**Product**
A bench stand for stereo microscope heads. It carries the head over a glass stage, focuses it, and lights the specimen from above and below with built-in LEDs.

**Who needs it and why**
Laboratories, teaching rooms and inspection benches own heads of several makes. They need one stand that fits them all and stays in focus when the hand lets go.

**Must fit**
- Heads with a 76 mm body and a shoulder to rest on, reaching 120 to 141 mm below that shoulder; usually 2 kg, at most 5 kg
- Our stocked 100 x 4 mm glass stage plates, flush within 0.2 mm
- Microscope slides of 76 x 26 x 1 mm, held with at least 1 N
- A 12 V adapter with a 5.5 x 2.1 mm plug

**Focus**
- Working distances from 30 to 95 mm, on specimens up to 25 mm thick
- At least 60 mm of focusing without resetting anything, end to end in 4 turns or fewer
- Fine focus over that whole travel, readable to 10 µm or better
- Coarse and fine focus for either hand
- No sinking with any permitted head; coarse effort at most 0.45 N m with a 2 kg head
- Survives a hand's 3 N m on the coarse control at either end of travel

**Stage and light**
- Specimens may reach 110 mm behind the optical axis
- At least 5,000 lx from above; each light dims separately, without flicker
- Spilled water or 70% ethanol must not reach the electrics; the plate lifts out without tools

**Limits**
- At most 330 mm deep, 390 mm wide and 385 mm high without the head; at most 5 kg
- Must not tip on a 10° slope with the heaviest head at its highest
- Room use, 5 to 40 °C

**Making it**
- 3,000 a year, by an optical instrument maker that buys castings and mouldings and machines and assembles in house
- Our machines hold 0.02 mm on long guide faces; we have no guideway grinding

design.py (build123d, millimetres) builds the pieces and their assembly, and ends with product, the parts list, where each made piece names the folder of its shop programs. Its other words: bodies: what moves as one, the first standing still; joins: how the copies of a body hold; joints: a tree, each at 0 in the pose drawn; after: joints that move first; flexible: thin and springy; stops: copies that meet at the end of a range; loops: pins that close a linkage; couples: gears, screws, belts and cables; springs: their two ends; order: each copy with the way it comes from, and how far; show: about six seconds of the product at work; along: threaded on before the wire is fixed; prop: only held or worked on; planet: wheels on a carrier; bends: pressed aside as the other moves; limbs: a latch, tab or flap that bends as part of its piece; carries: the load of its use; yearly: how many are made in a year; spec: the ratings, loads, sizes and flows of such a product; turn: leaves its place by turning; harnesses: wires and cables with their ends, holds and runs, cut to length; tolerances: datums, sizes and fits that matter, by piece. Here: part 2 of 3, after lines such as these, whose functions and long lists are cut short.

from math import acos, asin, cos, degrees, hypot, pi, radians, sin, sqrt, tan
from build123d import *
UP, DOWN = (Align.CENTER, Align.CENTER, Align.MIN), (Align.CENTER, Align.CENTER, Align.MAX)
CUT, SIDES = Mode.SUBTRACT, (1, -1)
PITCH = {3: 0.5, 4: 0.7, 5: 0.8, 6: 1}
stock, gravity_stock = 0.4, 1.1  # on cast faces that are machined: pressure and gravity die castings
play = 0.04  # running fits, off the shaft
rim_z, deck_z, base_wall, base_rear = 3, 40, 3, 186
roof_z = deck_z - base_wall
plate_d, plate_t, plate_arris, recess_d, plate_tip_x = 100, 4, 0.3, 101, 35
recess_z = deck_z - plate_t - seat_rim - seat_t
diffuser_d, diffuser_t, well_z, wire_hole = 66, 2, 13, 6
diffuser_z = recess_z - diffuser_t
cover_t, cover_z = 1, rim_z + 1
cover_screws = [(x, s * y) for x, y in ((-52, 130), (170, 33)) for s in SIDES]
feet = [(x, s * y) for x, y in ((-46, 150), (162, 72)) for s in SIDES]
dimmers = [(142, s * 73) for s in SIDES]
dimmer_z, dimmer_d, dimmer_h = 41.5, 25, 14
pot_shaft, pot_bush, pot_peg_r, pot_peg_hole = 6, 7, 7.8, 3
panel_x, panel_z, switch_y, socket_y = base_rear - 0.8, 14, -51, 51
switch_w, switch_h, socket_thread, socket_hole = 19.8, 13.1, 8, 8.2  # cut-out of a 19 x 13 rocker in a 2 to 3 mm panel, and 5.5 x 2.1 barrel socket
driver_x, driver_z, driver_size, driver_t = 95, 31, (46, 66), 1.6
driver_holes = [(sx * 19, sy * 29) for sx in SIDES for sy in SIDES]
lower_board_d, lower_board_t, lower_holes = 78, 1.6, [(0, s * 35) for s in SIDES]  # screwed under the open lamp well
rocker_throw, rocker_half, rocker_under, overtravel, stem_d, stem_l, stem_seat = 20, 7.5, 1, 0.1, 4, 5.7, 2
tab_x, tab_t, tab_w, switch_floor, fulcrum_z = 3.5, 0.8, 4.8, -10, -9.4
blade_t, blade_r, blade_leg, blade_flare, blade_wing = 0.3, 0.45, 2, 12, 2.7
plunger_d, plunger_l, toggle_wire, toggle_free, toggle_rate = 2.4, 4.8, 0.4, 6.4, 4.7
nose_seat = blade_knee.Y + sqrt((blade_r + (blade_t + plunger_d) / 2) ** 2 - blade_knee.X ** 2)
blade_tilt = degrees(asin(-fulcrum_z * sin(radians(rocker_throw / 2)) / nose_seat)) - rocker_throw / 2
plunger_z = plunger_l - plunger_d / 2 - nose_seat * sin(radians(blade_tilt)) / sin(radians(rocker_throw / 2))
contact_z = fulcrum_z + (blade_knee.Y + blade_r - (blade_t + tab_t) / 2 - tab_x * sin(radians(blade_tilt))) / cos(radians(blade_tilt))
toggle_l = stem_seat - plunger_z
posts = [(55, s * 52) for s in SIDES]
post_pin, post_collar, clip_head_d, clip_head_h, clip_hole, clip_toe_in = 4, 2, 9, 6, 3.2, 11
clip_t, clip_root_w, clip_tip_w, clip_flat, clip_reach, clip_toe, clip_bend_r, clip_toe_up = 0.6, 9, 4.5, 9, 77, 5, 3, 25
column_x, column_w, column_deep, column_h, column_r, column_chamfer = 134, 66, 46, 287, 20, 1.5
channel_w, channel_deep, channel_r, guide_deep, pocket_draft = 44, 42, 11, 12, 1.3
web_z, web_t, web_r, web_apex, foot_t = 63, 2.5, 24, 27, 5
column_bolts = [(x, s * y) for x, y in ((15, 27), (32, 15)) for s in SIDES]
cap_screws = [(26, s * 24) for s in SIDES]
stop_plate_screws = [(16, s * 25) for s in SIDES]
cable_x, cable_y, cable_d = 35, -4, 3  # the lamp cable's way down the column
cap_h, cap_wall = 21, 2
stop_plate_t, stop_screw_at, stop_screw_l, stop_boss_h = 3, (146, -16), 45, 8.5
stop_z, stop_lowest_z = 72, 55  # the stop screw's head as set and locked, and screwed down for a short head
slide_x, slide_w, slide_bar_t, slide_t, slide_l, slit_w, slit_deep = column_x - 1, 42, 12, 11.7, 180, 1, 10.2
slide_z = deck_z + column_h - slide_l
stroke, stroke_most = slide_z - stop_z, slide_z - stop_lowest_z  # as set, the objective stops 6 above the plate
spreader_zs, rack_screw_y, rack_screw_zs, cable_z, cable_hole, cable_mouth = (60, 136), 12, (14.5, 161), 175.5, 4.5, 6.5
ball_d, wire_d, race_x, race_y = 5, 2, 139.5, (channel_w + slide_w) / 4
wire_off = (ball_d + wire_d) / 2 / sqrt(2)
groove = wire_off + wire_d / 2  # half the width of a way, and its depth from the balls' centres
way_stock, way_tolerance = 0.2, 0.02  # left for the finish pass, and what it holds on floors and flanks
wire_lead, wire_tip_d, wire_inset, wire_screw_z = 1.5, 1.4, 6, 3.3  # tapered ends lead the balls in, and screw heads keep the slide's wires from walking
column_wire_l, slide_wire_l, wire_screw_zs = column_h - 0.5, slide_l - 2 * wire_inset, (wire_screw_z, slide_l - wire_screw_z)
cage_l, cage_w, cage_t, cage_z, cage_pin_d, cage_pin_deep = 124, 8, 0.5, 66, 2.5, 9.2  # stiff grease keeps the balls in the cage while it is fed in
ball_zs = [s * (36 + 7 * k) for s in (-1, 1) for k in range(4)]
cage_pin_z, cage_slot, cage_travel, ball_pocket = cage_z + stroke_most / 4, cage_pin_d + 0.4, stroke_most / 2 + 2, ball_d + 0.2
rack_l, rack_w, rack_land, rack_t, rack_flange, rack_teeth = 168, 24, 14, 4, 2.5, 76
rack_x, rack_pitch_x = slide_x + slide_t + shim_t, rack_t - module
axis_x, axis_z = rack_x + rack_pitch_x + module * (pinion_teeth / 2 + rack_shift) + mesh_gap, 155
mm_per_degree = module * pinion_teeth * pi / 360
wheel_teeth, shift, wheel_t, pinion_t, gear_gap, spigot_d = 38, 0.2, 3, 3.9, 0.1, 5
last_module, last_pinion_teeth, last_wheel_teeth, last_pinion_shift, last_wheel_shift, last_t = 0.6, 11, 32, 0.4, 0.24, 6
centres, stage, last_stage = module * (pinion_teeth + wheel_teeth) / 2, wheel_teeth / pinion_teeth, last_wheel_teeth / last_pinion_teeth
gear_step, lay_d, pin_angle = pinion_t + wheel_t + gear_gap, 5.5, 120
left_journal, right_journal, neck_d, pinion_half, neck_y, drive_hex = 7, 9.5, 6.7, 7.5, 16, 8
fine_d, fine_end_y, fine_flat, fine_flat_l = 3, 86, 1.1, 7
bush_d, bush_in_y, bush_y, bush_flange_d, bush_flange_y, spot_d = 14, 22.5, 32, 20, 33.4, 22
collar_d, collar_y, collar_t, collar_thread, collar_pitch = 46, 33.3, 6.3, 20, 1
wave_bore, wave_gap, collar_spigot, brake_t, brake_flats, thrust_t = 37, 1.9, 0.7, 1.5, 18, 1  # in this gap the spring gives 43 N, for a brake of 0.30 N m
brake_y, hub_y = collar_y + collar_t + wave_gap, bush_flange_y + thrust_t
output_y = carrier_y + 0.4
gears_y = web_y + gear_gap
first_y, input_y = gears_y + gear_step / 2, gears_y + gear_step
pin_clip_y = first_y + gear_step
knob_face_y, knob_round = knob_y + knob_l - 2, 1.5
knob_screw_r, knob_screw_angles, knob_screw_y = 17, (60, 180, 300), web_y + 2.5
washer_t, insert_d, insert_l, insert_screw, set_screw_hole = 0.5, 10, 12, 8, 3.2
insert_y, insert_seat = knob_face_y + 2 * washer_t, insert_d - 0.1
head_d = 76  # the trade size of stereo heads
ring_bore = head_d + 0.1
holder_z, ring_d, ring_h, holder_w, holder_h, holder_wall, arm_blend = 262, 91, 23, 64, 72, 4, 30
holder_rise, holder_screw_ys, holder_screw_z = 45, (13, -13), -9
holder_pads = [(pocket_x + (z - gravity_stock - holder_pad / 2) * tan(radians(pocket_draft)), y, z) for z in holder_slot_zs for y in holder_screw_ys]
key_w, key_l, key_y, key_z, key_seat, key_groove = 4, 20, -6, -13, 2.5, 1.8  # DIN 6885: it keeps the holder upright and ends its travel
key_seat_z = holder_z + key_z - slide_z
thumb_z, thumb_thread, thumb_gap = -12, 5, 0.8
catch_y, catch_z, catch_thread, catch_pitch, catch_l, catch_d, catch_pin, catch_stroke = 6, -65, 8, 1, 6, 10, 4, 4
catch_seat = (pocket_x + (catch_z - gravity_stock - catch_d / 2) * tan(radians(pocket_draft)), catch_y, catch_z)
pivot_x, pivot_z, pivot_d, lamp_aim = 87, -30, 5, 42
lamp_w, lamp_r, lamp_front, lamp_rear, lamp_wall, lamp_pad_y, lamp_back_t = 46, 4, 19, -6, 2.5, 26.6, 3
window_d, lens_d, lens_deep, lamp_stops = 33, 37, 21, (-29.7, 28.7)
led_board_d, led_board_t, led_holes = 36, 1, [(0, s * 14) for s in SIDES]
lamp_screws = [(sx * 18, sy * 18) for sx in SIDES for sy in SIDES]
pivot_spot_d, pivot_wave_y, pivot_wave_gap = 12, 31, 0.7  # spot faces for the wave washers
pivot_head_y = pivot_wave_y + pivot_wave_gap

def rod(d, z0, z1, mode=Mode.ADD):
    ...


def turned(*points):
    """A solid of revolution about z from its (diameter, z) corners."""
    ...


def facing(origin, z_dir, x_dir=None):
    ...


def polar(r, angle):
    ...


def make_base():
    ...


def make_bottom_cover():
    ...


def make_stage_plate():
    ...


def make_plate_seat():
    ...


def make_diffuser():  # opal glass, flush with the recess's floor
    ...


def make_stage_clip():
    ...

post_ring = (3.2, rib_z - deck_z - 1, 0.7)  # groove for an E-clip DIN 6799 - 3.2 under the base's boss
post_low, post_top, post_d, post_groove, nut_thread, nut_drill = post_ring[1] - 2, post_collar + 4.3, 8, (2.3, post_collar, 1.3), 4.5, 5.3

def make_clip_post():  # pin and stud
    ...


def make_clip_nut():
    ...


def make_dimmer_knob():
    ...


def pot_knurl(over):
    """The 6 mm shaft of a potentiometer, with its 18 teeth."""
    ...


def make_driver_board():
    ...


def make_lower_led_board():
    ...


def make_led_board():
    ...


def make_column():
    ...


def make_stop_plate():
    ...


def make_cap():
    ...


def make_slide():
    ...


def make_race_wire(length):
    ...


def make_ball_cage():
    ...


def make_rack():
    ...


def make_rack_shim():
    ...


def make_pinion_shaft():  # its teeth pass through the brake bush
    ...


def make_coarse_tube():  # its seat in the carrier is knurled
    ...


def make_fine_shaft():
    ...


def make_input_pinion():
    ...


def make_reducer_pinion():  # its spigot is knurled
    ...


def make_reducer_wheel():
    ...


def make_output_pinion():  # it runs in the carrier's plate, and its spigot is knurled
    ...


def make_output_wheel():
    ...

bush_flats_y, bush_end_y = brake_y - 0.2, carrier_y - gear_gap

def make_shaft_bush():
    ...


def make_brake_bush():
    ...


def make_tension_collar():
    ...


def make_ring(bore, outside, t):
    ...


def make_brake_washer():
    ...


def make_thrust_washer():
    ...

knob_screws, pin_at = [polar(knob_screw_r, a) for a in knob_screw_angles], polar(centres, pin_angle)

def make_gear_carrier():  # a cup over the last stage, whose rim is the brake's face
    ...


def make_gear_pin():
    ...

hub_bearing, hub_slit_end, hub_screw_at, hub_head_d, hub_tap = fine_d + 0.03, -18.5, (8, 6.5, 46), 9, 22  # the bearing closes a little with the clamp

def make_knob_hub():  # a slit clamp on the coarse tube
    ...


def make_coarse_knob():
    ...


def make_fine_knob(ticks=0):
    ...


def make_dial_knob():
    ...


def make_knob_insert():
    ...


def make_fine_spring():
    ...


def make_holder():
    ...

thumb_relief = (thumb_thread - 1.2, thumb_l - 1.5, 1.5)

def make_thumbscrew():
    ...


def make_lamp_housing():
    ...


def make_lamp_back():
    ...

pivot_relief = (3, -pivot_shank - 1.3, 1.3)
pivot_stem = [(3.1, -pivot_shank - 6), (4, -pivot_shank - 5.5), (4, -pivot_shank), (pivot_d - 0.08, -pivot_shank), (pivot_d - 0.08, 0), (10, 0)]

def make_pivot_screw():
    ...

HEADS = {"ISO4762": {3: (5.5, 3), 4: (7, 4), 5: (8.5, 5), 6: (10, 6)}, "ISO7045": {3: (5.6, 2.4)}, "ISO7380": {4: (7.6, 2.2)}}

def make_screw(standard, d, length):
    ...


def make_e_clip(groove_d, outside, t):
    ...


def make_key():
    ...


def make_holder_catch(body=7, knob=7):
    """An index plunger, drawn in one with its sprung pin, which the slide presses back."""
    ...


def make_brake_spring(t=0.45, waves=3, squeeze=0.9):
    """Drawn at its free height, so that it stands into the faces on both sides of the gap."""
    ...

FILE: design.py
def make_lens(foot_d=14, mouth_d=10, mouth_deep=8):
    """A collimator: the LEDs stand in its mouth, and its curved wall reflects their side light forward."""
    with BuildPart() as part:
        with BuildSketch(Plane.XZ):
            with BuildLine():
                foot, shoulder = (foot_d / 2, -lens_deep), (lens_d / 2 - 1.5, -1.5)
                Polyline(foot, (mouth_d / 2, -lens_deep), (mouth_d / 2, mouth_deep - lens_deep), (0, mouth_deep - lens_deep - 2), (0, 0), (lens_d / 2, 0), (lens_d / 2, -1.5), shoulder)
                TangentArc(foot, shoulder, tangent=(1, 1.2))
            make_face()
        revolve(axis=Axis.Z)
    return part.part


def make_pot():
    with BuildPart() as part:
        rod(16.5, -8, 0)
        rod(pot_bush, 0, 7)
        with Locations((0, 0, -2)):
            Box(15, 14, 1.5, align=(Align.MAX, Align.CENTER, Align.MAX))
        with Locations((0, pot_peg_r, -1)):  # locating peg
            Box(2.4, 1.2, 3.5, align=UP)
        rod(5, -4, 7, CUT)
    return part.part


def make_pot_shaft():
    with BuildPart() as part:
        rod(4.9, -4, 7.1)
        extrude(Pos(0, 0, 7.1) * pot_knurl(0), amount=9.3)
        with Locations((0, 0, 9)):  # the slit lets both halves spring
            Box(1, 2 * pot_shaft, 8, align=UP, mode=CUT)
    return part.part


def make_nut(d, across, t):
    with BuildPart() as part:
        with BuildSketch():
            RegularPolygon(across / 2, 6, major_radius=False)
            Circle(d / 2, mode=CUT)
        extrude(amount=t)
    return part.part


def make_switch():
    with BuildPart() as part:
        Box(21, 15, 2, align=UP)
        with BuildSketch():
            RectangleRounded(19, 12.7, 0.3)
        extrude(amount=-11)
        with BuildSketch(Plane.XZ):  # snap barbs
            Polygon((-10.4, -2.7), (-9, -8), (9, -8), (10.4, -2.7), align=None)
        extrude(amount=3, both=True)
        with Locations((tab_x, 0, -11), (-tab_x, 0, -11)):
            Box(tab_t, tab_w, 6, align=DOWN)
        with Locations((0, 0, -6)):
            Box(16.4, 10.2, 8, align=UP, mode=CUT)
        with Locations((0, 0, switch_floor)):  # the well that guides the blade
            Box(10.5, tab_w + 0.2, -switch_floor, align=UP, mode=CUT)
        with BuildSketch(Plane.XZ):  # one terminal ends in the blade's rest and cradle, the other in the fixed contact
            for x in (-tab_x, tab_x):
                SlotArc(Edge.make_line((x, switch_floor), (x, contact_z)), tab_t)
            with Locations((-tab_x, switch_floor)):
                Rectangle(tab_x + 1.2, tab_t, align=(Align.MIN, Align.CENTER))
            with Locations((0, fulcrum_z + play)):
                Circle(blade_r + blade_t / 2 + play, mode=CUT)
        extrude(amount=tab_w / 2, both=True)
        for s, turn in zip(SIDES, (0, radians(rocker_throw))):  # stops take the finger's push just after the blade has landed
            top = -rocker_half * sin(turn) - rocker_under * cos(turn) - overtravel
            with Locations((s * rocker_half, 0, switch_floor)):
                Box(3, tab_w, top - switch_floor, align=UP)
        with Locations(facing((0, 0, 0), (0, 1, 0))):
            rod(2.1, -6, 6, CUT)
    return part.part


def make_rocker():
    with BuildPart() as part:
        with BuildSketch(Plane.XZ):
            Polygon((-rocker_half, -rocker_under), (rocker_half, -rocker_under), (rocker_half, 2.4), (0, 3.2), (-6.8, 5), align=None)
        extrude(amount=5, both=True)
        with Locations(facing((0, 0, 0), (0, 1, 0))):
            rod(2, -5.9, 5.9)
        with Locations(Rot(0, rocker_throw / 2, 0)):  # the stem that guides spring and plunger
            rod(stem_d, -stem_l, 0)
            rod(plunger_d + 0.1, -stem_l, stem_seat, CUT)
    return part.part


def make_switch_plunger():
    with BuildPart() as part:
        rod(plunger_d, plunger_d / 2 - plunger_l, 0)
        with Locations((0, 0, plunger_d / 2 - plunger_l)):
            Sphere(plunger_d / 2)
    return part.part


def make_switch_spring():
    return make_ring(plunger_d - 2 * toggle_wire, plunger_d, toggle_l)


def make_contact_blade():  # a fold that rocks in the cradle, and two wings
    with BuildPart() as part:
        with BuildSketch(Plane.XZ):
            with BuildLine():
                fold = JernArc((0, -blade_r), (1, 0), blade_r, 90 - blade_flare)
                leg = PolarLine(fold @ 1, blade_leg, 90 - blade_flare)
                knee = JernArc(leg @ 1, leg % 1, blade_r, blade_flare - 90)
                PolarLine(knee @ 1, blade_wing, 0)
            trace(line_width=blade_t)
        extrude(amount=tab_w / 2, both=True)
        mirror(about=Plane.YZ)
    return part.part


def make_socket():
    with BuildPart() as part:
        add(turned((0, -13), (6.5, -13), (6.5, -8), (socket_thread, -8), (socket_thread, 0), (10, 0), (10, 2), (5.7, 2), (5.7, -7), (2, -7), (2, 0.5), (0, 0.5)))
    return part.part


def make_cable_clip():
    with BuildPart() as part:
        with Locations((0, 0, 1.5)):
            Box(8, 8, 3, align=Align.CENTER)
        with Locations(facing((0, 0, 3), (1, 0, 0))):
            rod(cable_d + 2, -4, 4)
            rod(cable_d, -4, 4, CUT)
    return part.part


def make_cable_boot():  # its ribs are drawn as one plain stem
    with BuildPart() as part:
        add(turned((5, -base_wall + 0.3), (wire_hole + 0.5, -base_wall + 1), (wire_hole + 0.5, 0), (9, 0), (9, 1.5), (6, 7), (2.8, 7), (2.8, 3), (5, 1)))
    return part.part


def make_head():
    """The stereo head that the stand carries: a hollow case, from the shoulder that rests on the ring."""
    with BuildPart() as part:
        with BuildSketch(Plane.XZ):
            Polygon((-42, 45), (42, 45), (55, 80), (18, 116), (-22, 142), (-58, 148), (-84, 112), align=None)
        extrude(amount=40, both=True)
        fillet(part.edges(), 14)
        add(turned((0, -141), (58, -141), (58, -90), (68, -90), (head_d, -55), (head_d, 0), (ring_d, 0), (ring_d, 43), (72, 43), (72, 52), (0, 52)))
        with Locations((30, 0, 2)):
            Box(38, 60, 34, align=(Align.MIN, Align.CENTER, Align.MIN))
        with Locations(facing((50, 0, 17), (0, 1, 0))):
            rod(30, -54, 54)
        with Locations(*[facing((-45, s * 32, 116), (-0.94, 0, 0.34)) for s in SIDES]):
            add(turned((0, 0), (44, 0), (44, 14), (36, 14), (36, 85), (44, 85), (44, 143), (39, 143), (39, 80), (31, 80), (31, 4), (0, 4)))
        add(turned((0, -141), (53, -141), (53, -86), (head_d - 6, -52), (head_d - 6, 56), (0, 56)), mode=CUT)
        with BuildSketch(Plane.XZ):
            Polygon((-36, 50), (36, 50), (47, 78), (14, 111), (-24, 136), (-42, 138), (-66, 95), align=None)
        extrude(amount=33, both=True, mode=CUT)
    return part.part


# ---------------------------------------------------------------- places
def right(y=0, turn=0, off=0):
    """On the focus axis on the dial's side, or "off" it the way that it is turned."""
    return facing((axis_x, -y, axis_z), (0, -1, 0)) * Rot(0, 0, turn) * Pos(off, 0)


def left(y=0, turn=0):
    return facing((axis_x, y, axis_z), (0, 1, 0)) * Rot(0, 0, turn)


flip = Rot(180, 0, 0)
column_at, slide_at, holder_at = Pos(column_x, 0, deck_z), Pos(slide_x, 0, slide_z), Pos(0, 0, holder_z)
column_top = column_at * Pos(0, 0, column_h)
lamp_at = holder_at * Pos(pivot_x, 0, pivot_z) * Rot(0, 180 + lamp_aim, 0)
pivots = [holder_at * facing((pivot_x, 0, pivot_z), (0, s, 0)) for s in SIDES]
clips = [Pos(x, y, deck_z) * Rot(0, 0, 180 + s * clip_toe_in) for (x, y), s in zip(posts, SIDES)]
pots = [Pos(x, y, roof_z) * Rot(0, 0, s * 90) for (x, y), s in zip(dimmers, SIDES)]
switch_at = facing((panel_x, switch_y, panel_z), (1, 0, 0))
plunger_at = switch_at * Rot(0, rocker_throw / 2, 0) * Pos(0, 0, plunger_z)
blade_at = switch_at * Pos(0, 0, fulcrum_z) * Rot(0, -blade_tilt, 0)
driver_at = Pos(driver_x, 0, driver_z) * flip
boot_at = Pos(column_x + cable_x, cable_y, roof_z) * flip
holder_clamps = [holder_at * facing(pad, (-1, 0, 0)) for pad in holder_pads[:2]]
side_wall_y = -channel_w / 2 + gravity_stock + 26 * tan(radians(pocket_draft))
cable_clips = [facing((slide_x + slide_t, -14, 298), (1, 0, 0), (0, 0, 1)), facing((column_x + channel_deep, 4.5, 262), (-1, 0, 0), (0, 0, 1)),
               facing((column_x + 26, side_wall_y, 245), (*polar(1, 90 + pocket_draft), 0), (0, 0, 1)), facing((column_x + channel_deep, cable_y, 135), (-1, 0, 0), (0, 0, 1))]
half_wheel = Rot(0, 0, 180 / wheel_teeth)
pinions = [right(gears_y), right(first_y, pin_angle, centres)]
wheels = [right(gears_y, 0, centres) * half_wheel, right(gears_y + pinion_t, pin_angle), right(first_y + pinion_t, pin_angle, centres) * half_wheel]

if __name__ == "__main__":
    column_wire, slide_wire = make_race_wire(column_wire_l), make_race_wire(slide_wire_l)
    cage, ball, cage_pin = make_ball_cage(), Sphere(ball_d / 2), Cylinder(cage_pin_d / 2, 10, align=UP)
    pinion, wheel, coarse_knob, insert = make_reducer_pinion(), make_reducer_wheel(), make_coarse_knob(), make_knob_insert()
    clip, post, clip_nut, post_clip, dimmer_knob = make_stage_clip(), make_clip_post(), make_clip_nut(), make_e_clip(3.2, 7, 0.6), make_dimmer_knob()
    pot, pot_spindle, pot_nut, pivot_screw, cable_clip = make_pot(), make_pot_shaft(), make_nut(pot_bush, 10, 2), make_pivot_screw(), make_cable_clip()
    foot, fine_washer, pivot_wave, holder_washer = turned((0, -3), (16.8, -3), (20, 0), (0, 0)), make_ring(3.2, 7, washer_t), make_ring(5.3, 10, 0.5), make_ring(5.3, 10, 1)
    bolt_16, plate_screw, cap_screw = (make_screw("ISO4762", *size) for size in ((5, 16), (4, 10), (3, 12)))
    pan_4, pan_6, pan_8 = (make_screw("ISO7045", 3, length) for length in (4, 6, 8))
    cover_screw, flat_10 = make_screw("ISO7380", 4, 8), make_screw("ISO10642", 3, 10)
    set_3, set_12 = make_screw("ISO4026", 3, 3), make_screw("ISO4026", 3, 12)
    assembly = Compound(children=[
        Location() * make_base(),  # Base-1
        Pos(0, 0, cover_z - cover_t) * make_bottom_cover(),  # Bottom cover-1
        *[Pos(x, y, cover_z - cover_t) * flip * cover_screw for x, y in cover_screws],  # Cover screw
        *[Pos(x, y, cover_z - cover_t) * foot for x, y in feet],  # Foot
        Pos(0, 0, diffuser_z) * make_diffuser(),  # Diffuser-1
        Pos(0, 0, recess_z) * make_plate_seat(),  # Plate seat-1
        Pos(0, 0, deck_z - plate_t) * make_stage_plate(),  # Stage plate-1
        *[at * post for at in clips],  # Clip post
        *[at * Pos(0, 0, post_collar) * clip for at in clips],  # Stage clip
        *[at * Pos(0, 0, post_collar + clip_t) * clip_nut for at in clips],  # Clip nut
        *[at * Pos(0, 0, post_ring[1]) * post_clip for at in clips],  # Post clip
        *[at * pot for at in pots],  # Potentiometer
        *[at * pot_spindle for at in pots],  # Potentiometer shaft
        *[Pos(x, y, dimmer_z) * pot_nut for x, y in dimmers],  # Potentiometer nut
        *[at * Pos(0, 0, dimmer_z + 0.5 - roof_z) * dimmer_knob for at in pots],  # Dimmer knob
        switch_at * make_switch(),  # Switch-1
        switch_at * make_rocker(),  # Switch rocker-1
        plunger_at * make_switch_spring(),  # Switch spring-1
        plunger_at * make_switch_plunger(),  # Switch plunger-1
        blade_at * make_contact_blade(),  # Contact blade-1
        facing((panel_x, socket_y, panel_z), (1, 0, 0)) * make_socket(),  # DC socket-1
        facing((panel_x - base_wall, socket_y, panel_z), (-1, 0, 0)) * make_nut(socket_thread, 13, 4),  # Socket nut-1
        driver_at * make_driver_board(),  # Driver board-1
        *[driver_at * Pos(x, y, driver_t) * pan_6 for x, y in driver_holes],  # Driver screw
        Pos(0, 0, well_z - lower_board_t) * make_lower_led_board(),  # Lower LED board-1
        *[Pos(x, y, well_z - lower_board_t) * flip * pan_6 for x, y in lower_holes],  # Lower LED screw
        Pos(*stop_screw_at, stop_z - HEADS["ISO4762"][5][1]) * make_screw("ISO4762", 5, stop_screw_l),  # Stop screw-1
        Pos(*stop_screw_at, deck_z - stop_boss_h) * flip * make_nut(5, 8, 4.7),  # Stop nut-1
        column_at * make_column(),  # Column-1
        *[Pos(column_x + x, y, roof_z - 3) * flip * bolt_16 for x, y in column_bolts],  # Column bolt
        column_top * make_stop_plate(),  # Stop plate-1
        *[column_top * Pos(x, y, stop_plate_t) * plate_screw for x, y in stop_plate_screws],  # Stop plate screw
        column_top * make_cap(),  # Cap-1
        *[column_top * Pos(x, y, stop_plate_t + cap_wall) * cap_screw for x, y in cap_screws],  # Cap screw
        *[Pos(race_x + k * wire_off, s * (race_y + wire_off), deck_z) * column_wire for s in SIDES for k in SIDES],  # Column race wire
        *[Pos(race_x + k * wire_off, s * (race_y - wire_off), slide_z + wire_inset) * slide_wire for s in SIDES for k in SIDES],  # Slide race wire
        *[facing((race_x, s * (race_y - groove), slide_z + z), (0, s, 0)) * pan_4 for s in SIDES for z in wire_screw_zs],  # Wire screw
        *[facing((race_x, s * (race_y - cage_t / 2), slide_z + cage_z), (0, s, 0), (0, 0, 1)) * cage for s in SIDES],  # Ball cage
        *[Pos(race_x, s * race_y, slide_z + cage_z + z) * ball for s in SIDES for z in ball_zs],  # Ball
        *[facing((race_x, s * (race_y - cage_pin_deep), slide_z + cage_pin_z), (0, s, 0)) * cage_pin for s in SIDES],  # Cage pin
        slide_at * make_slide(),  # Slide-1
        *[slide_at * facing((0, 0, z), (-1, 0, 0)) * flat_10 for z in spreader_zs],  # Spreader screw
        facing((rack_x, 0, slide_z), (-1, 0, 0), (0, 0, 1)) * make_rack_shim(),  # Rack shim-1
        Pos(rack_x, 0, slide_z) * make_rack(),  # Rack-1
        *[facing((rack_x + rack_flange, rack_screw_y, slide_z + z), (1, 0, 0)) * flat_10 for z in rack_screw_zs],  # Rack screw
        slide_at * facing((key_seat, key_y, key_seat_z), (-1, 0, 0)) * make_key(),  # Holder key-1
        *[at * cable_clip for at in cable_clips],  # Cable clip
        right(0, 180) * make_pinion_shaft(),  # Pinion shaft-1
        left() * make_shaft_bush(),  # Shaft bush-1
        right() * make_brake_bush(),  # Brake bush-1
        right(collar_y) * make_tension_collar(),  # Tension collar-1
        right(collar_y + collar_t / 2) * facing((collar_thread / 2 + 12, 0, 0), (1, 0, 0)) * set_12,  # Collar screw-1
        right(brake_y - wave_gap) * make_brake_spring(),  # Brake wave washer-1
        right(brake_y) * make_brake_washer(),  # Brake washer-1
        right() * make_gear_carrier(),  # Gear carrier-1
        right() * make_coarse_tube(),  # Coarse tube-1
        left(bush_flange_y) * make_thrust_washer(),  # Thrust washer-1
        right(0, pin_angle, centres) * make_gear_pin(),  # Gear pin-1
        right(pin_clip_y, pin_angle, centres) * Rot(0, 0, -pin_angle) * make_e_clip(2.3, 6, 0.6),  # Pin clip-1
        right(output_y) * make_output_wheel(),  # Output wheel-1
        right(0, 0, centres) * make_output_pinion(),  # Output pinion-1
        *[at * wheel for at in wheels],  # Reducer wheel
        *[at * pinion for at in pinions],  # Reducer pinion
        right(input_y, pin_angle) * make_input_pinion(),  # Input pinion-1
        right() * make_fine_shaft(),  # Fine shaft-1
        left() * make_knob_hub(),  # Knob hub-1
        left() * facing(hub_screw_at, (1, 0, 0)) * make_screw("ISO4762", 5, 20),  # Hub screw-1
        *[at * coarse_knob for at in (left(), right())],  # Coarse knob
        *[at * Pos(x, y, knob_screw_y) * pan_6 for at in (left(), right()) for x, y in knob_screws],  # Knob screw
        *[at * fine_washer for at in (left(knob_face_y), right(knob_face_y), right(knob_face_y + washer_t))],  # Fine washer
        left(knob_face_y + washer_t) * make_fine_spring(),  # Fine spring-1
        *[at * insert for at in (left(insert_y), right(insert_y))],  # Knob insert
        *[at * facing((fine_flat + 3, 0, insert_y + insert_screw), (1, 0, 0)) * set_3 for at in (left(), right())],  # Insert screw
        left() * make_fine_knob(),  # Fine knob-1
        right() * make_dial_knob(),  # Dial knob-1
        holder_at * make_holder(),  # Holder-1
        *[at * holder_washer for at in holder_clamps],  # Holder washer
        *[at * Pos(0, 0, 1) * bolt_16 for at in holder_clamps],  # Holder screw
        holder_at * facing((-head_d / 2, 0, thumb_z), (-1, 0, 0)) * make_thumbscrew(),  # Thumbscrew-1
        holder_at * facing(catch_seat, (-1, 0, 0)) * make_holder_catch(),  # Holder catch-1
        lamp_at * make_lamp_housing(),  # Lamp housing-1
        lamp_at * Pos(0, 0, lamp_front - lamp_wall) * make_lens(),  # Lens-1
        lamp_at * Pos(0, 0, lamp_rear - lamp_back_t) * make_lamp_back(),  # Lamp back-1
        lamp_at * Pos(0, 0, lamp_rear) * make_led_board(),  # LED board-1
        *[lamp_at * Pos(x, y, lamp_rear + led_board_t) * pan_4 for x, y in led_holes],  # LED screw
        boot_at * make_cable_boot(),  # Cable boot-1
        *[lamp_at * Pos(x, y, lamp_rear - lamp_back_t) * flip * pan_8 for x, y in lamp_screws],  # Lamp screw
        *[at * Pos(0, 0, pivot_wave_y) * pivot_wave for at in pivots],  # Pivot wave washer
        *[at * Pos(0, 0, pivot_head_y) * pivot_screw for at in pivots],  # Pivot screw
        holder_at * make_head(),  # Stereo head-1
    ])


# ---------------------------------------------------------------- product
def made(folder, material, finish, **more):
    return {"folder": folder, "material": material, "finish": finish, **more}


def thread(male, d, start, end, pitch=None):
    return {"male": male, "d": d, "pitch": pitch or PITCH[d], "from": start, "to": end}


def copies(name, *numbers):
    return [f"{name}-{n}" for n in (numbers or [1])]


def joint(name, kind, on, moves, at, axis, **more):
    return {"name": name, "type": kind, "on": on, "moves": moves, "at": at, "axis": axis, **more}


def put(*names, way=(0, 0, 1), travel=45):
    return {"put": list(names), "from": way, "travel": travel}


def act(name, joint, grip, at, by, *curve, hold="Base-1"):
    return {"act": name, "joint": joint, "from": curve[0][0], "to": curve[-1][0], "grip": grip, "at": at, "hold": hold, "by": by, "curve": curve, "source": "worked"}


def spot(at, *point):
    return tuple((at * Pos(*point)).position)


def ways(x, floor_y, end):
    """Both ball ways of a piece are measured from the floor and the front flank of the left one."""
    floor, front, *others = [(x + k * groove, s * ((floor_y + race_y) / 2 if k else floor_y), cage_z) for s in SIDES for k in (0, -1, 1)]
    return {"datums": [floor, front, end], "features": [{"at": at, "place": way_tolerance} for at in others]}


def plug(ref):
    return {"board": "Driver board-1", "ref": ref}


def lamp_wires(n):
    return [["LED_A", "driver.1", "lamp.1", "AWG26 red silicone", 0.15], [f"K{n}>LED_K", "driver.2", "lamp.2", "AWG26 black silicone", 0.15]]


X, Y, Z, FRONT, RIGHT, BELOW = (1, 0, 0), (0, 1, 0), (0, 0, 1), (-1, 0, 0), (0, -1, 0), (0, 0, -1)
BEHIND = (sin(radians(lamp_aim)), 0, cos(radians(lamp_aim)))
BEAM = tuple(-v for v in BEHIND)
FOCUS, GEAR_PIN, LAY = (axis_x, 0, axis_z), spot(pinions[1], 0, 0, 0), spot(wheels[0], 0, 0, 0)
HANDS = ((1, "left"), (2, "right"))
CLUSTERS = ((1, "second cluster"), (2, "first cluster"))
WHITE, BLACK = "#e9e9ec paint", "black plastic"
SWITCH = f"snap-in rocker switch 19 x 13, 3 A, 4 N, toggle spring {toggle_rate} N/mm, free length {toggle_free} mm"  # bought whole
product = {
    "name": "Stereo microscope stand with coaxial focus and two LED lights",
    "yearly": 3000,
    "pieces": {
        "Base": made("base", "aluminium A380", WHITE),
        "Column": made("column", "aluminium A356", WHITE),  # column and holder are gravity die castings, for their thick walls
        "Holder": made("holder", "aluminium A356", WHITE, threads=[thread(False, thumb_thread, (-ring_d / 2, 0, thumb_z), (-ring_bore / 2, 0, thumb_z)),
                                                                            thread(False, catch_thread, (slide_x, catch_y, catch_z), catch_seat, catch_pitch)]),
        "Lamp housing": made("lamp_housing", "aluminium A380", "black paint", threads=[thread(False, 4, (0, s * lamp_pad_y, 0), (0, s * (lamp_w / 2 - lamp_wall), 0)) for s in SIDES]),
        "Lamp back": made("lamp_back", "aluminium 5052-H32", "black paint"),
        "Bottom cover": made("bottom_cover", "galvanised steel DX51D", "zinc steel"),
        "Stop plate": made("stop_plate", "galvanised steel DX51D", "zinc steel"),
        "Cap": made("cap", "ABS", "#26262a plastic"),
        "Diffuser": made("diffuser", "soda-lime glass", "#c4ccd8"),
        "Plate seat": made("plate_seat", "ABS", BLACK),
        "Stage plate": made("stage_plate", "soda-lime glass", "clear"),
        "Stage clip": made("stage_clip", "stainless spring steel 301", "stainless steel", flexible=True),
        "Clip post": made("clip_post", "brass C360", "chrome", threads=[thread(True, 3, (0, 0, sum(post_groove[1:])), (0, 0, post_top))]),
        "Clip nut": made("clip_nut", "brass C360", "chrome", threads=[thread(False, 3, (0, 0, 0), (0, 0, nut_thread))]),
        "Dimmer knob": made("dimmer_knob", "ABS", BLACK),
        "Driver board": made("driver_board", "FR4", "green"),
        "LED board": made("led_board", "FR4", "white"),
        "Lower LED board": made("lower_led_board", "FR4", "white"),
        "Slide": made("slide", "aluminium 6061-T6", "aluminium"),
        "Column race wire": made("column_race_wire", "hardened shaft steel", "steel"),
        "Slide race wire": made("slide_race_wire", "hardened shaft steel", "steel"),
        "Ball cage": made("ball_cage", "brass C260", "brass"),
        "Rack": made("rack", "brass C360", "brass"),
        "Rack shim": made("rack_shim", "brass C260", "brass"),
        "Pinion shaft": made("pinion_shaft", "alloy steel 42CrMo4", "blackened steel"),
        "Coarse tube": made("coarse_tube", "alloy steel 42CrMo4", "blackened steel"),
        "Fine shaft": made("fine_shaft", "stainless steel 303", "stainless steel"),
        "Shaft bush": made("shaft_bush", "brass C360", "brass"),
        "Brake bush": made("brake_bush", "brass C360", "brass", threads=[thread(True, collar_thread, (0, 0, bush_y), (0, 0, bush_end_y), collar_pitch)]),
        "Tension collar": made("tension_collar", "aluminium 6061-T6", "black paint", threads=[thread(False, collar_thread, (0, 0, 0), (0, 0, collar_t + collar_spigot), collar_pitch)]),
        "Brake washer": made("brake_washer", "acetal (POM)", "white plastic"),
        "Thrust washer": made("thrust_washer", "acetal (POM)", "white plastic"),
        "Gear carrier": made("gear_carrier", "brass C360", "brass"),
        "Gear pin": made("gear_pin", "brass C360", "brass"),
        "Reducer wheel": made("reducer_wheel", "brass C360", "brass"),
        "Output wheel": made("output_wheel", "phosphor bronze", "bronze"),
        "Reducer pinion": made("reducer_pinion", "free-cutting steel 11SMnPb30", "blackened steel"),
        "Input pinion": made("input_pinion", "free-cutting steel 11SMnPb30", "blackened steel"),
        "Output pinion": made("output_pinion", "alloy steel 42CrMo4", "blackened steel"),
        "Knob hub": made("knob_hub", "aluminium 6061-T6", "black paint"),
        "Coarse knob": made("coarse_knob", "ABS", BLACK),
        "Fine knob": made("fine_knob", "ABS", BLACK),
        "Dial knob": made("dial_knob", "ABS", BLACK),
        "Knob insert": made("knob_insert", "brass C360", "brass"),
        "Fine spring": made("fine_spring", "spring steel", "steel"),
        "Thumbscrew": made("thumbscrew", "brass C360", "chrome", threads=[thread(True, thumb_thread, (0, 0, 0), (0, 0, thumb_relief[1]))]),
        "Pivot screw": made("pivot_screw", "brass C360", "chrome", threads=[thread(True, 4, (0, 0, pivot_stem[0][1]), (0, 0, pivot_relief[1]))]),
        "Cover screw": {"bought": "ISO7380 M4x8"}, "Foot": {"bought": "FOOT 20x3"},
        "Driver screw": {"bought": "ISO7045 M3x6"}, "LED screw": {"bought": "ISO7045 M3x4"},
        "Lower LED screw": {"bought": "ISO7045 M3x6"}, "Wire screw": {"bought": "ISO7045 M3x4"},
        "Knob screw": {"bought": "ISO7045 M3x6"}, "Lamp screw": {"bought": "ISO7045 M3x8"},
        "Stop screw": {"bought": "ISO4762 M5x45 fully threaded"}, "Stop nut": {"bought": "ISO4032 M5"}, "Column bolt": {"bought": "ISO4762 M5x16"},
        "Stop plate screw": {"bought": "ISO4762 M4x10"}, "Cap screw": {"bought": "ISO4762 M3x12"},
        "Holder screw": {"bought": "ISO4762 M5x16"}, "Holder washer": {"bought": "ISO7089 M5"},
        "Holder key": {"bought": "parallel key DIN 6885 A 4 x 4 x 20", "material": "steel", "finish": "steel", "grams": 2.4},
        "Holder catch": {"bought": "short index plunger M8 x 1, 4 mm pin, 4 mm stroke", "material": "steel", "finish": "blackened steel", "grams": 10,
                         "threads": [thread(True, catch_thread, (0, 0, -catch_l), (0, 0, 0), catch_pitch)]},
        "Rack screw": {"bought": "ISO10642 M3x10"}, "Spreader screw": {"bought": "ISO10642 M3x10", "finish": "zinc steel"},
        "Collar screw": {"bought": "brass-tipped set screw M3 x 12", "finish": "blackened steel", "material": "steel", "grams": 0.5, "threads": [thread(True, 3, (0, 0, 0), (0, 0, -12))]},
        "Hub screw": {"bought": "ISO4762 M5x20"}, "Insert screw": {"bought": "ISO4026 M3x3"},
        "Ball": {"bought": "BALL 5"}, "Cage pin": {"bought": "ISO2338 2.5x10"},
        "Post clip": {"bought": "DIN6799 3.2"}, "Pin clip": {"bought": "DIN6799 2.3"},
        "Brake wave washer": {"bought": "wave spring washer 37 x 46 x 0.45, 38 N at 2 mm, 48 N/mm", "material": "spring steel", "finish": "blackened steel", "grams": 3, "flexible": True},
        "Pivot wave washer": {"bought": "DIN137 M5"},  # it presses across its gap, and is drawn flat
        "Fine washer": {"bought": "NYLON M3"},
        "DC socket": {"bought": "JACK 5.5x2.1"}, "Socket nut": {"bought": "ISO4035 M8x1"},  # fed by an insulated 12 V, 1 A adapter, so nothing needs an earth
        "Switch": {"bought": SWITCH, "finish": BLACK, "material": "PA6", "grams": 3},  # its two brass terminals are drawn as one with the case
        "Switch rocker": {"bought": SWITCH, "finish": BLACK, "material": "PA6", "grams": 1},
        "Switch plunger": {"bought": SWITCH, "finish": "white plastic", "material": "acetal (POM)", "grams": 0.03},
        "Contact blade": {"bought": SWITCH, "finish": "brass", "material": "brass C260", "grams": 0.15},
        "Switch spring": {"bought": SWITCH, "finish": "steel", "material": "spring steel", "grams": 0.06},
        "Potentiometer": {"bought": "potentiometer 10k linear, 16 mm, knurled split shaft", "finish": "zinc steel", "grams": 6, "threads": [thread(True, pot_bush, (0, 0, 0), (0, 0, 7), 0.75)]},
        "Potentiometer shaft": {"bought": "potentiometer 10k linear, 16 mm, knurled split shaft", "finish": "aluminium", "grams": 2},
        "Potentiometer nut": {"bought": "panel nut M7 x 0.75", "finish": "zinc steel", "grams": 1, "threads": [thread(False, pot_bush, (0, 0, 0), (0, 0, 2), 0.75)]},
        "Lens": {"bought": "TIR collimator lens 37 x 21 mm for a 9 mm LED cluster, 30 degree beam", "finish": "clear", "material": "acrylic", "grams": 12},
        "Cable clip": {"bought": "self-adhesive cable clip 3 mm", "finish": BLACK, "material": "PA6", "grams": 0.3},
        "Cable boot": {"bought": "push-in strain-relief boot for 3 mm cable", "finish": "black rubber", "material": "rubber", "grams": 0.3},
        "Stereo head": {"bought": "stereo zoom head with a 76 mm body", "finish": "#f4f4f6 paint", "grams": 2000, "prop": True},
    },
    "bodies": {
        "frame": ["Base-1"],
        "carriage": ["Slide-1", "Rack-1", "Rack shim-1", "Holder key-1", "Cable clip-1", *copies("Slide race wire", 1, 2, 3, 4), *copies("Wire screw", 1, 2, 3, 4),
                     *copies("Cage pin", 1, 2), *copies("Spreader screw", 1, 2), *copies("Rack screw", 1, 2)],
        "holder": ["Holder-1", "Holder catch-1", *copies("Pivot wave washer", 1, 2)],
        **{f"{side} holder screw": [f"Holder screw-{n}", f"Holder washer-{n}"] for n, side in HANDS},
        **{f"{side} cage": [f"Ball cage-{n}", *copies("Ball", *range(8 * n - 7, 8 * n))] for n, side in HANDS},
        **{f"{side} ball": [f"Ball-{8 * n}"] for n, side in HANDS},
        "pinion": ["Pinion shaft-1"],
        "carrier": ["Gear carrier-1", "Gear pin-1", "Pin clip-1", "Coarse tube-1", "Knob hub-1", "Hub screw-1", *copies("Coarse knob", 1, 2), *copies("Knob screw", 1, 2, 3, 4, 5, 6)],
        "fine": ["Fine shaft-1", "Input pinion-1", "Fine knob-1", "Dial knob-1", "Fine spring-1", *copies("Knob insert", 1, 2), *copies("Insert screw", 1, 2), *copies("Fine washer", 1, 2, 3)],
        **{name: [f"Reducer wheel-{n + 1}", f"Reducer pinion-{n}"] for n, name in CLUSTERS},
        "third cluster": ["Reducer wheel-1", "Output pinion-1"],
        "output": ["Output wheel-1"],
        "collar": ["Tension collar-1"],
        "collar screw": ["Collar screw-1"],
        "lamp": ["Lamp housing-1", "Lens-1", "Lamp back-1", "LED board-1", *copies("LED screw", 1, 2), *copies("Lamp screw", 1, 2, 3, 4), *copies("Pivot screw", 1, 2)],
        "thumbscrew": ["Thumbscrew-1"],
        "head": ["Stereo head-1"],
        "plate": ["Stage plate-1"],
        "rocker": ["Switch rocker-1", "Switch spring-1"],
        "plunger": ["Switch plunger-1"],
        "blade": ["Contact blade-1"],
        **{f"{side} clip": [f"Clip post-{n}", f"Stage clip-{n}", f"Clip nut-{n}", f"Post clip-{n}"] for n, side in HANDS},
        **{f"{side} dimmer": [f"Potentiometer shaft-{n}", f"Dimmer knob-{n}"] for n, side in HANDS},
    },
    # Spreader, rack, wire and pivot screws and the clip nuts are also locked with thread adhesive, which is not listed
    "joins": [
        ["Shaft bush-1", "Column-1", "press"], ["Brake bush-1", "Column-1", "press"], ["Gear pin-1", "Gear carrier-1", "press"],
        ["Coarse tube-1", "Gear carrier-1", "press"], ["Knob hub-1", "Coarse tube-1", "clamp"],
        ["Input pinion-1", "Fine shaft-1", "press"], ["Reducer wheel-1", "Output pinion-1", "press"],
        *[[f"Reducer wheel-{n + 1}", f"Reducer pinion-{n}", "press"] for n in (1, 2)],
        ["Knob insert-1", "Fine knob-1", "press"], ["Knob insert-2", "Dial knob-1", "press"],
        *[[f"Dimmer knob-{n}", f"Potentiometer shaft-{n}", "press"] for n in (1, 2)],
        *[[f"Cage pin-{n}", "Slide-1", "press"] for n in (1, 2)], ["Holder key-1", "Slide-1", "press"],
        *[[f"{piece} race wire-{n}", f"{piece}-1", "glue"] for piece in ("Column", "Slide") for n in (1, 2, 3, 4)],
        *[[f"Foot-{n}", "Bottom cover-1", "glue"] for n in (1, 2, 3, 4)],
        ["Cable clip-1", "Slide-1", "glue"], *[[f"Cable clip-{n}", "Column-1", "glue"] for n in (2, 3, 4)],
        ["Diffuser-1", "Base-1", "glue"],  # bedded in silicone all round, against spills
        ["Plate seat-1", "Base-1", "rests"],  # it lifts out with the plate for cleaning
        ["Lens-1", "Lamp housing-1", "glue"], ["Switch-1", "Base-1", "snap"], ["Cable boot-1", "Base-1", "press"],
    ],
    "joints": [
        joint("coarse", "hinge", "frame", "carrier", FOCUS, Y, range=[-stroke / mm_per_degree, 0], holds_by=["Brake washer-1", "Gear carrier-1"]),
        joint("fine", "hinge", "carrier", "fine", FOCUS, Y, after={"coarse": -360}, holds_by=["Fine washer-2", "Coarse knob-2"]),
        joint("first cluster", "hinge", "carrier", "first cluster", GEAR_PIN, Y),
        joint("second cluster", "hinge", "carrier", "second cluster", FOCUS, Y),
        joint("third cluster", "hinge", "carrier", "third cluster", LAY, Y),
        joint("output", "hinge", "carrier", "output", FOCUS, Y),
        joint("pinion", "hinge", "frame", "pinion", FOCUS, Y),
        joint("lift", "slide", "frame", "carriage", (race_x, 0, slide_z), Z, range=[-stroke, 0]),
        *[joint(f"{side} cage", "slide", "frame", f"{side} cage", (race_x, s * race_y, slide_z + cage_z), Z, range=[-stroke / 2, 0]) for s, (n, side) in zip(SIDES, HANDS)],
        *[joint(f"{side} ball", "hinge", f"{side} cage", f"{side} ball", (race_x, s * race_y, slide_z + cage_z + ball_zs[-1]), (-s, 0, 0)) for s, (n, side) in zip(SIDES, HANDS)],
        joint("collar screw", "screw", "collar", "collar screw", (axis_x + collar_thread / 2, -collar_y - collar_t / 2, axis_z), X, pitch=PITCH[3], range=[0, 360 * 13 / PITCH[3]], comes_out=True),
        joint("tension", "screw", "frame", "collar", FOCUS, (0, -1, 0), pitch=collar_pitch, range=[-106, 384], after={"collar screw": 180}, holds_by=["Collar screw-1", "Brake bush-1"]),

        *[joint(f"{side} holder screw", "screw", "carriage", f"{side} holder screw", (slide_x, y, holder_z + holder_screw_z), FRONT, pitch=PITCH[5], range=[0, 360 * 9.5 / PITCH[5]], comes_out=True)
          for y, (n, side) in zip(holder_screw_ys, HANDS)],
        joint("holder height", "slide", "carriage", "holder", (slide_x, key_y, holder_z + key_z), Z, range=[0, holder_rise],
              after={f"{side} holder screw": 720 for n, side in HANDS}, holds_by=["Holder-1", "Slide-1"]),
        joint("lamp tilt", "hinge", "holder", "lamp", (pivot_x, 0, holder_z + pivot_z), Y, range=[-52, 4.5], holds_by=["Pivot wave washer-1", "Pivot screw-1"]),
        joint("thumbscrew", "screw", "holder", "thumbscrew", (-ring_d / 2, 0, holder_z + thumb_z), (-1, 0, 0), pitch=PITCH[thumb_thread], range=[0, 360 * 8 / PITCH[thumb_thread]], comes_out=True),
        joint("head", "slide", "holder", "head", (0, 0, holder_z), Z, range=[0, 145], loose=True, after={"thumbscrew": 1080}),
        *[joint(f"{side} clip", "hinge", "frame", f"{side} clip", (x, y, deck_z), (0, 0, -s), range=[-176, 168], holds_by=[f"Stage clip-{n}", "Stage plate-1"]) for s, (x, y), (n, side) in zip(SIDES, posts, HANDS)],
        # The plate lies loose: it tips over the ends of the seat's rim and is lifted out
        joint("plate", "turn-slide", "frame", "plate", (plate_tip_x, 0, deck_z - plate_t), Z, about=Y, range={"slide": [0, 12], "turn": [0, 5]}, comes_out=True, holds_by="hand", after={"left clip": 60, "right clip": 60}),
        *[joint(f"{side} dimmer", "hinge", "frame", f"{side} dimmer", (x, y, dimmer_z), (0, 0, -1), range=[-150, 150], holds_by=[f"Potentiometer shaft-{n}", f"Potentiometer-{n}"]) for (x, y), (n, side) in zip(dimmers, HANDS)],
        joint("switch", "hinge", "frame", "rocker", (panel_x, switch_y, panel_z), Z, range=[-rocker_throw, 0], holds_by=["Switch plunger-1", "Contact blade-1"]),
        joint("plunger", "slide", "rocker", "plunger", spot(plunger_at, 0, 0, 0), tuple(plunger_at.z_axis.direction), range=[0, 0.4]),
        joint("blade", "hinge", "frame", "blade", spot(blade_at, 0, 0, 0), Z, range=[0, 2 * blade_tilt]),
    ],
    "stops": [{"joint": "coarse", "at": 0, "between": ["Slide-1", "Stop plate-1"]}, {"joint": "coarse", "at": -stroke / mm_per_degree, "between": ["Slide-1", "Stop screw-1"]},
              *[{"joint": "holder height", "at": at, "between": ["Holder-1", "Holder key-1"]} for at in (0, holder_rise)],
              {"joint": "thumbscrew", "at": 0, "between": ["Thumbscrew-1", "Stereo head-1"]},
              *[{"joint": "switch", "at": at, "between": ["Contact blade-1", "Switch-1"]} for at in (0, -rocker_throw)]],
    "springs": [{"copy": "Switch spring-1", "from": ["rocker", spot(plunger_at, 0, 0, toggle_l)], "to": ["plunger", spot(plunger_at, 0, 0, 0)]}],
    "loops": [{"between": ["output", "pinion"], "at": (axis_x, -output_y - last_t / 2, axis_z + drive_hex / 2), "axis": Y},
              {"between": ["plunger", "blade"], "type": "ball", "at": spot(blade_at, 0, 0, nose_seat), "axis": Z}],  # the spring keeps the plunger's nose in the blade's fold
    "couples": [
        {"follows": "first cluster", "drive": "fine", "ratio": -1 / stage, "between": ["Reducer wheel-3", "Input pinion-1"]},
        {"follows": "second cluster", "drive": "first cluster", "ratio": -1 / stage, "between": ["Reducer wheel-2", "Reducer pinion-2"]},
        {"follows": "third cluster", "drive": "second cluster", "ratio": -1 / stage, "between": ["Reducer wheel-1", "Reducer pinion-1"]},
        {"follows": "output", "drive": "third cluster", "ratio": -1 / last_stage, "between": ["Output wheel-1", "Output pinion-1"]},
        {"follows": "lift", "drive": "pinion", "ratio": mm_per_degree, "between": ["Rack-1", "Pinion shaft-1"]},
        *[{"follows": f"{side} cage", "drive": "lift", "ratio": 0.5, "friction": True, "planet": True, "between": [f"Column race wire-{3 * n - 2}", f"Ball-{8 * n}"]} for n, side in HANDS],
        *[{"follows": f"{side} ball", "drive": "lift", "ratio": degrees(sqrt(2) / ball_d), "friction": True, "planet": True, "between": [f"Slide race wire-{n + 1}", f"Ball-{8 * n}"]} for n, side in HANDS],
    ],
    "limbs": [{"name": f"{side} leaf", "of": f"Stage clip-{n}", "box": [(clip_flat, -clip_root_w, -4), (clip_reach + 2 * clip_toe, clip_root_w, 4)],
               "at": spot(at, clip_flat, 0, post_collar), "axis": tuple(-at.y_axis.direction), "range": [0, 8]} for at, (n, side) in zip(clips, HANDS)],
    "bends": [["Brake wave washer-1", "Tension collar-1"]],
    "tolerances": {"Column": ways(race_x - column_x, race_y + groove, (guide_deep / 2, column_w / 2 - 4, 0)),
                   "Slide": ways(race_x - slide_x, race_y - groove, (slide_t / 2, slide_w / 4, 0))},
    "carries": [{"on": ["Holder-1"], "newtons": 50}],
    "harnesses": [
        {"name": "Power", "after": "Driver screw-4",
         "ends": {"driver": plug("J1"), "socket": {"on": "DC socket-1", "by": "solder", "at": (panel_x - 13, socket_y, panel_z), "out": FRONT, "row": Y, "pitch": 4},
                  "switch": {"on": "Switch-1", "by": "solder", "at": (panel_x - 17, switch_y, panel_z), "out": FRONT, "row": Y, "pitch": 7}},
         "holds": {"fork": {"at": (138, 12, 12), "along": X}},
         "runs": [["driver", 35, "fork"], ["fork", 65, "socket"], ["fork", 85, "switch"]],
         "wires": [["+12V", "socket.1", "switch.1", "AWG24 red", 0.35], ["SW", "switch.2", "driver.1", "AWG24 red", 0.35], ["GND", "socket.2", "driver.2", "AWG24 black", 0.35]]},
        *[{"name": f"{side} dimmer", "after": "Driver screw-4",
           "ends": {"driver": plug(f"J{n + 3}"), "pot": {"on": f"Potentiometer-{n}", "by": "solder", "at": spot(pots[n - 1], -15, 0, -2.75), "out": (0, -s, 0), "row": (s, 0, 0), "pitch": 5}},
           "runs": [["driver", 85, (110, s * 32, 11), (136, s * 44, 15), "pot"]],
           # Lug 3 is the clockwise end of the track, so both lamps brighten clockwise
           "wires": [[net, f"driver.{k}", f"pot.{4 - k}", f"AWG26 {colour}", 0.001] for k, net, colour in ((1, f"REF{n}", "red"), (2, f"SET{n}", "yellow"), (3, "GND", "black"))]}
          for s, (n, side) in zip(SIDES, HANDS)],
        {"name": "Lower lamp", "after": "Lower LED screw-2", "ends": {"driver": plug("J2"), "lamp": {"board": "Lower LED board-1", "ref": "J1", "out": BELOW}},
         "holds": {"tape": {"by": "tape", "on": "Lower LED board-1", "at": (26, 0, well_z - lower_board_t - 1.2), "along": X}},
         "runs": [["lamp", 29, "tape", 62, "driver"]], "wires": lamp_wires(1)},
        {"name": "Upper lamp", "after": "Pivot screw-2", "ends": {"driver": {**plug("J3"), "fitted_in_place": True}, "lamp": {"board": "LED board-1", "ref": "J1"}},
         "holds": {"boot": {"by": "Cable boot-1", "at": spot(boot_at, 0, 0, 5), "along": BELOW},
                   **{f"clip{n}": {"by": f"Cable clip-{n}", "at": spot(at, 0, 0, cable_d), "along": Z} for n, at in enumerate(cable_clips, 1)}},
         "runs": [{"via": ["lamp", 154, (116, -2, 258), (127, -14, 280), (127, -14, 297), (124, -2, 314), (slide_x, 0, slide_z + cable_z), (slide_x + slide_t, 0, slide_z + cable_z), (154, -8, 315), "clip1",
                           138, (148, -14, 240), (160, -5, 221), (173, 4.5, 240), "clip2", 62, (168, -6, 277), "clip3", 114, "clip4",
                           104, (column_x + cable_x, cable_y, deck_z + web_z), "boot", 80, (160, cable_y, 15), (128, -6, 10), "driver"], "cover": "sleeve"}],
         "wires": lamp_wires(2)},
    ],
    "order": [
        put("Base-1"),
        put(*copies("Potentiometer", 1), "Potentiometer shaft-1", way=BELOW), put("Potentiometer-2", "Potentiometer shaft-2", way=BELOW),
        put(*copies("Potentiometer nut", 1, 2)), put(*copies("Dimmer knob", 1, 2)),
        put("Switch-1", "Switch rocker-1", "Switch spring-1", "Switch plunger-1", "Contact blade-1", way=X), put("DC socket-1", way=X), put("Socket nut-1", way=FRONT, travel=15),
        put("Cable boot-1", "Driver board-1", way=BELOW), put(*copies("Driver screw", 1, 2, 3, 4), way=BELOW),
        put("Lower LED board-1", way=BELOW), put(*copies("Lower LED screw", 1, 2), way=BELOW), put("Stop screw-1"), put("Stop nut-1", way=BELOW),
        {"group": "slide", "steps": [
            put("Slide-1"), put("Cage pin-1", way=Y), put("Cage pin-2", way=RIGHT), put(*copies("Slide race wire", 1, 2), way=Y), put(*copies("Slide race wire", 3, 4), way=RIGHT),
            put(*copies("Wire screw", 1, 2), way=Y), put(*copies("Wire screw", 3, 4), way=RIGHT),
            put("Rack shim-1", "Cable clip-1", way=X), put("Rack-1", way=X), put(*copies("Rack screw", 1, 2), way=X), put("Holder key-1", *copies("Spreader screw", 1, 2), way=FRONT),
            put("Ball cage-1", way=Y), put(*copies("Ball", *range(1, 9)), way=Y), put("Ball cage-2", way=RIGHT), put(*copies("Ball", *range(9, 17)), way=RIGHT)]},
        {"group": "column", "steps": [
            put("Column-1"), put("Shaft bush-1", way=Y), put("Brake bush-1", way=RIGHT),  # pressed into the bare column, with a block between its cheeks
            put(*copies("Column race wire", 1, 2, 3, 4), travel=300), put(*copies("Cable clip", 2, 3, 4), way=FRONT, travel=60), put("@slide", travel=200),
            put("Stop plate-1"), put(*copies("Stop plate screw", 1, 2)), put("Cap-1"), put(*copies("Cap screw", 1, 2))]},
        put("@column"), put(*copies("Column bolt", 1, 2, 3, 4), way=BELOW),
        put("Pinion shaft-1", way=RIGHT, travel=100), put("Tension collar-1", way=RIGHT), put("Collar screw-1", way=X),
        put("Brake wave washer-1", way=RIGHT), put("Brake washer-1", way=RIGHT), put("Output wheel-1", way=RIGHT),
        {"group": "carrier", "steps": [put("Gear carrier-1"), put("Coarse tube-1", way=Y), put("Gear pin-1", way=RIGHT), put("Output pinion-1", way=Y), put("Reducer wheel-1", way=RIGHT)]},
        put("@carrier", way=RIGHT, travel=120), put("Thrust washer-1", way=Y), put("Knob hub-1", way=Y), put("Hub screw-1", way=X),
        *[{"group": name, "steps": [put(f"Reducer pinion-{n}"), put(f"Reducer wheel-{n + 1}", way=RIGHT)]} for n, name in CLUSTERS],
        *[put(f"@{name}", way=RIGHT) for n, name in CLUSTERS], put("Pin clip-1", way=X),
        {"group": "fine shaft", "steps": [put("Fine shaft-1"), put("Input pinion-1", way=RIGHT)]}, put("@fine shaft", way=RIGHT, travel=180),
        put("Coarse knob-1", way=Y), put(*copies("Knob screw", 1, 2, 3), way=Y), put("Fine washer-1", way=Y), put("Fine spring-1", way=Y),
        put("Coarse knob-2", way=RIGHT), put(*copies("Knob screw", 4, 5, 6), way=RIGHT), put("Fine washer-2", way=RIGHT), put("Fine washer-3", way=RIGHT),
        *[{"group": f"{side} insert", "steps": [put(f"Knob insert-{n}"), put(f"Insert screw-{n}", way=X)]} for n, side in HANDS],
        {"group": "fine knob", "steps": [put("Fine knob-1"), put("@left insert", way=RIGHT)]}, put("@fine knob", way=Y),
        {"group": "dial knob", "steps": [put("Dial knob-1"), put("@right insert", way=Y)]}, put("@dial knob", way=RIGHT),
        put("Holder-1", way=FRONT), put(*copies("Holder washer", 1, 2), way=FRONT, travel=30), put(*copies("Holder screw", 1, 2), way=FRONT, travel=30),
        {"group": "lamp back", "steps": [put("Lamp back-1"), put("LED board-1", way=BEAM), put(*copies("LED screw", 1, 2), way=BEAM)]},
        {"group": "lamp", "steps": [put("Lamp housing-1"), put("Lens-1", way=BEHIND), put("@lamp back", way=BEHIND), put(*copies("Lamp screw", 1, 2, 3, 4), way=BEHIND)]},
        put("@lamp", way=BELOW, travel=60), put("Pivot wave washer-1", way=Y), put("Pivot screw-1", way=Y), put("Pivot wave washer-2", way=RIGHT), put("Pivot screw-2", way=RIGHT),
        put("Holder catch-1", way=FRONT, travel=30),
        put("Diffuser-1"), put("Plate seat-1"), put("Stage plate-1"),
        *[{"group": f"{side} clip", "steps": [put(f"Clip post-{n}"), put(f"Stage clip-{n}"), put(f"Clip nut-{n}")]} for n, side in HANDS],
        put("@left clip"), put("@right clip"), *[put(f"Post clip-{n}", way=tuple(at.x_axis.direction), travel=10) for n, at in enumerate(clips, 1)],
        put("Bottom cover-1", way=BELOW), put(*copies("Cover screw", 1, 2, 3, 4), *copies("Foot", 1, 2, 3, 4), way=BELOW),
        put("Stereo head-1", travel=150), put("Thumbscrew-1", way=FRONT),
    ],
    "show": [{"move": {"switch": -rocker_throw}, "seconds": 0.3}, {"light": True, "seconds": 0.5}, {"move": {"lamp tilt": -17}, "seconds": 0.7}, {"move": {"coarse": -900, "fine": 0}, "seconds": 1.8},
             {"move": {"coarse": -900, "fine": 720}, "seconds": 1.5}, {"move": {"coarse": -90, "fine": 720}, "seconds": 1.5}],
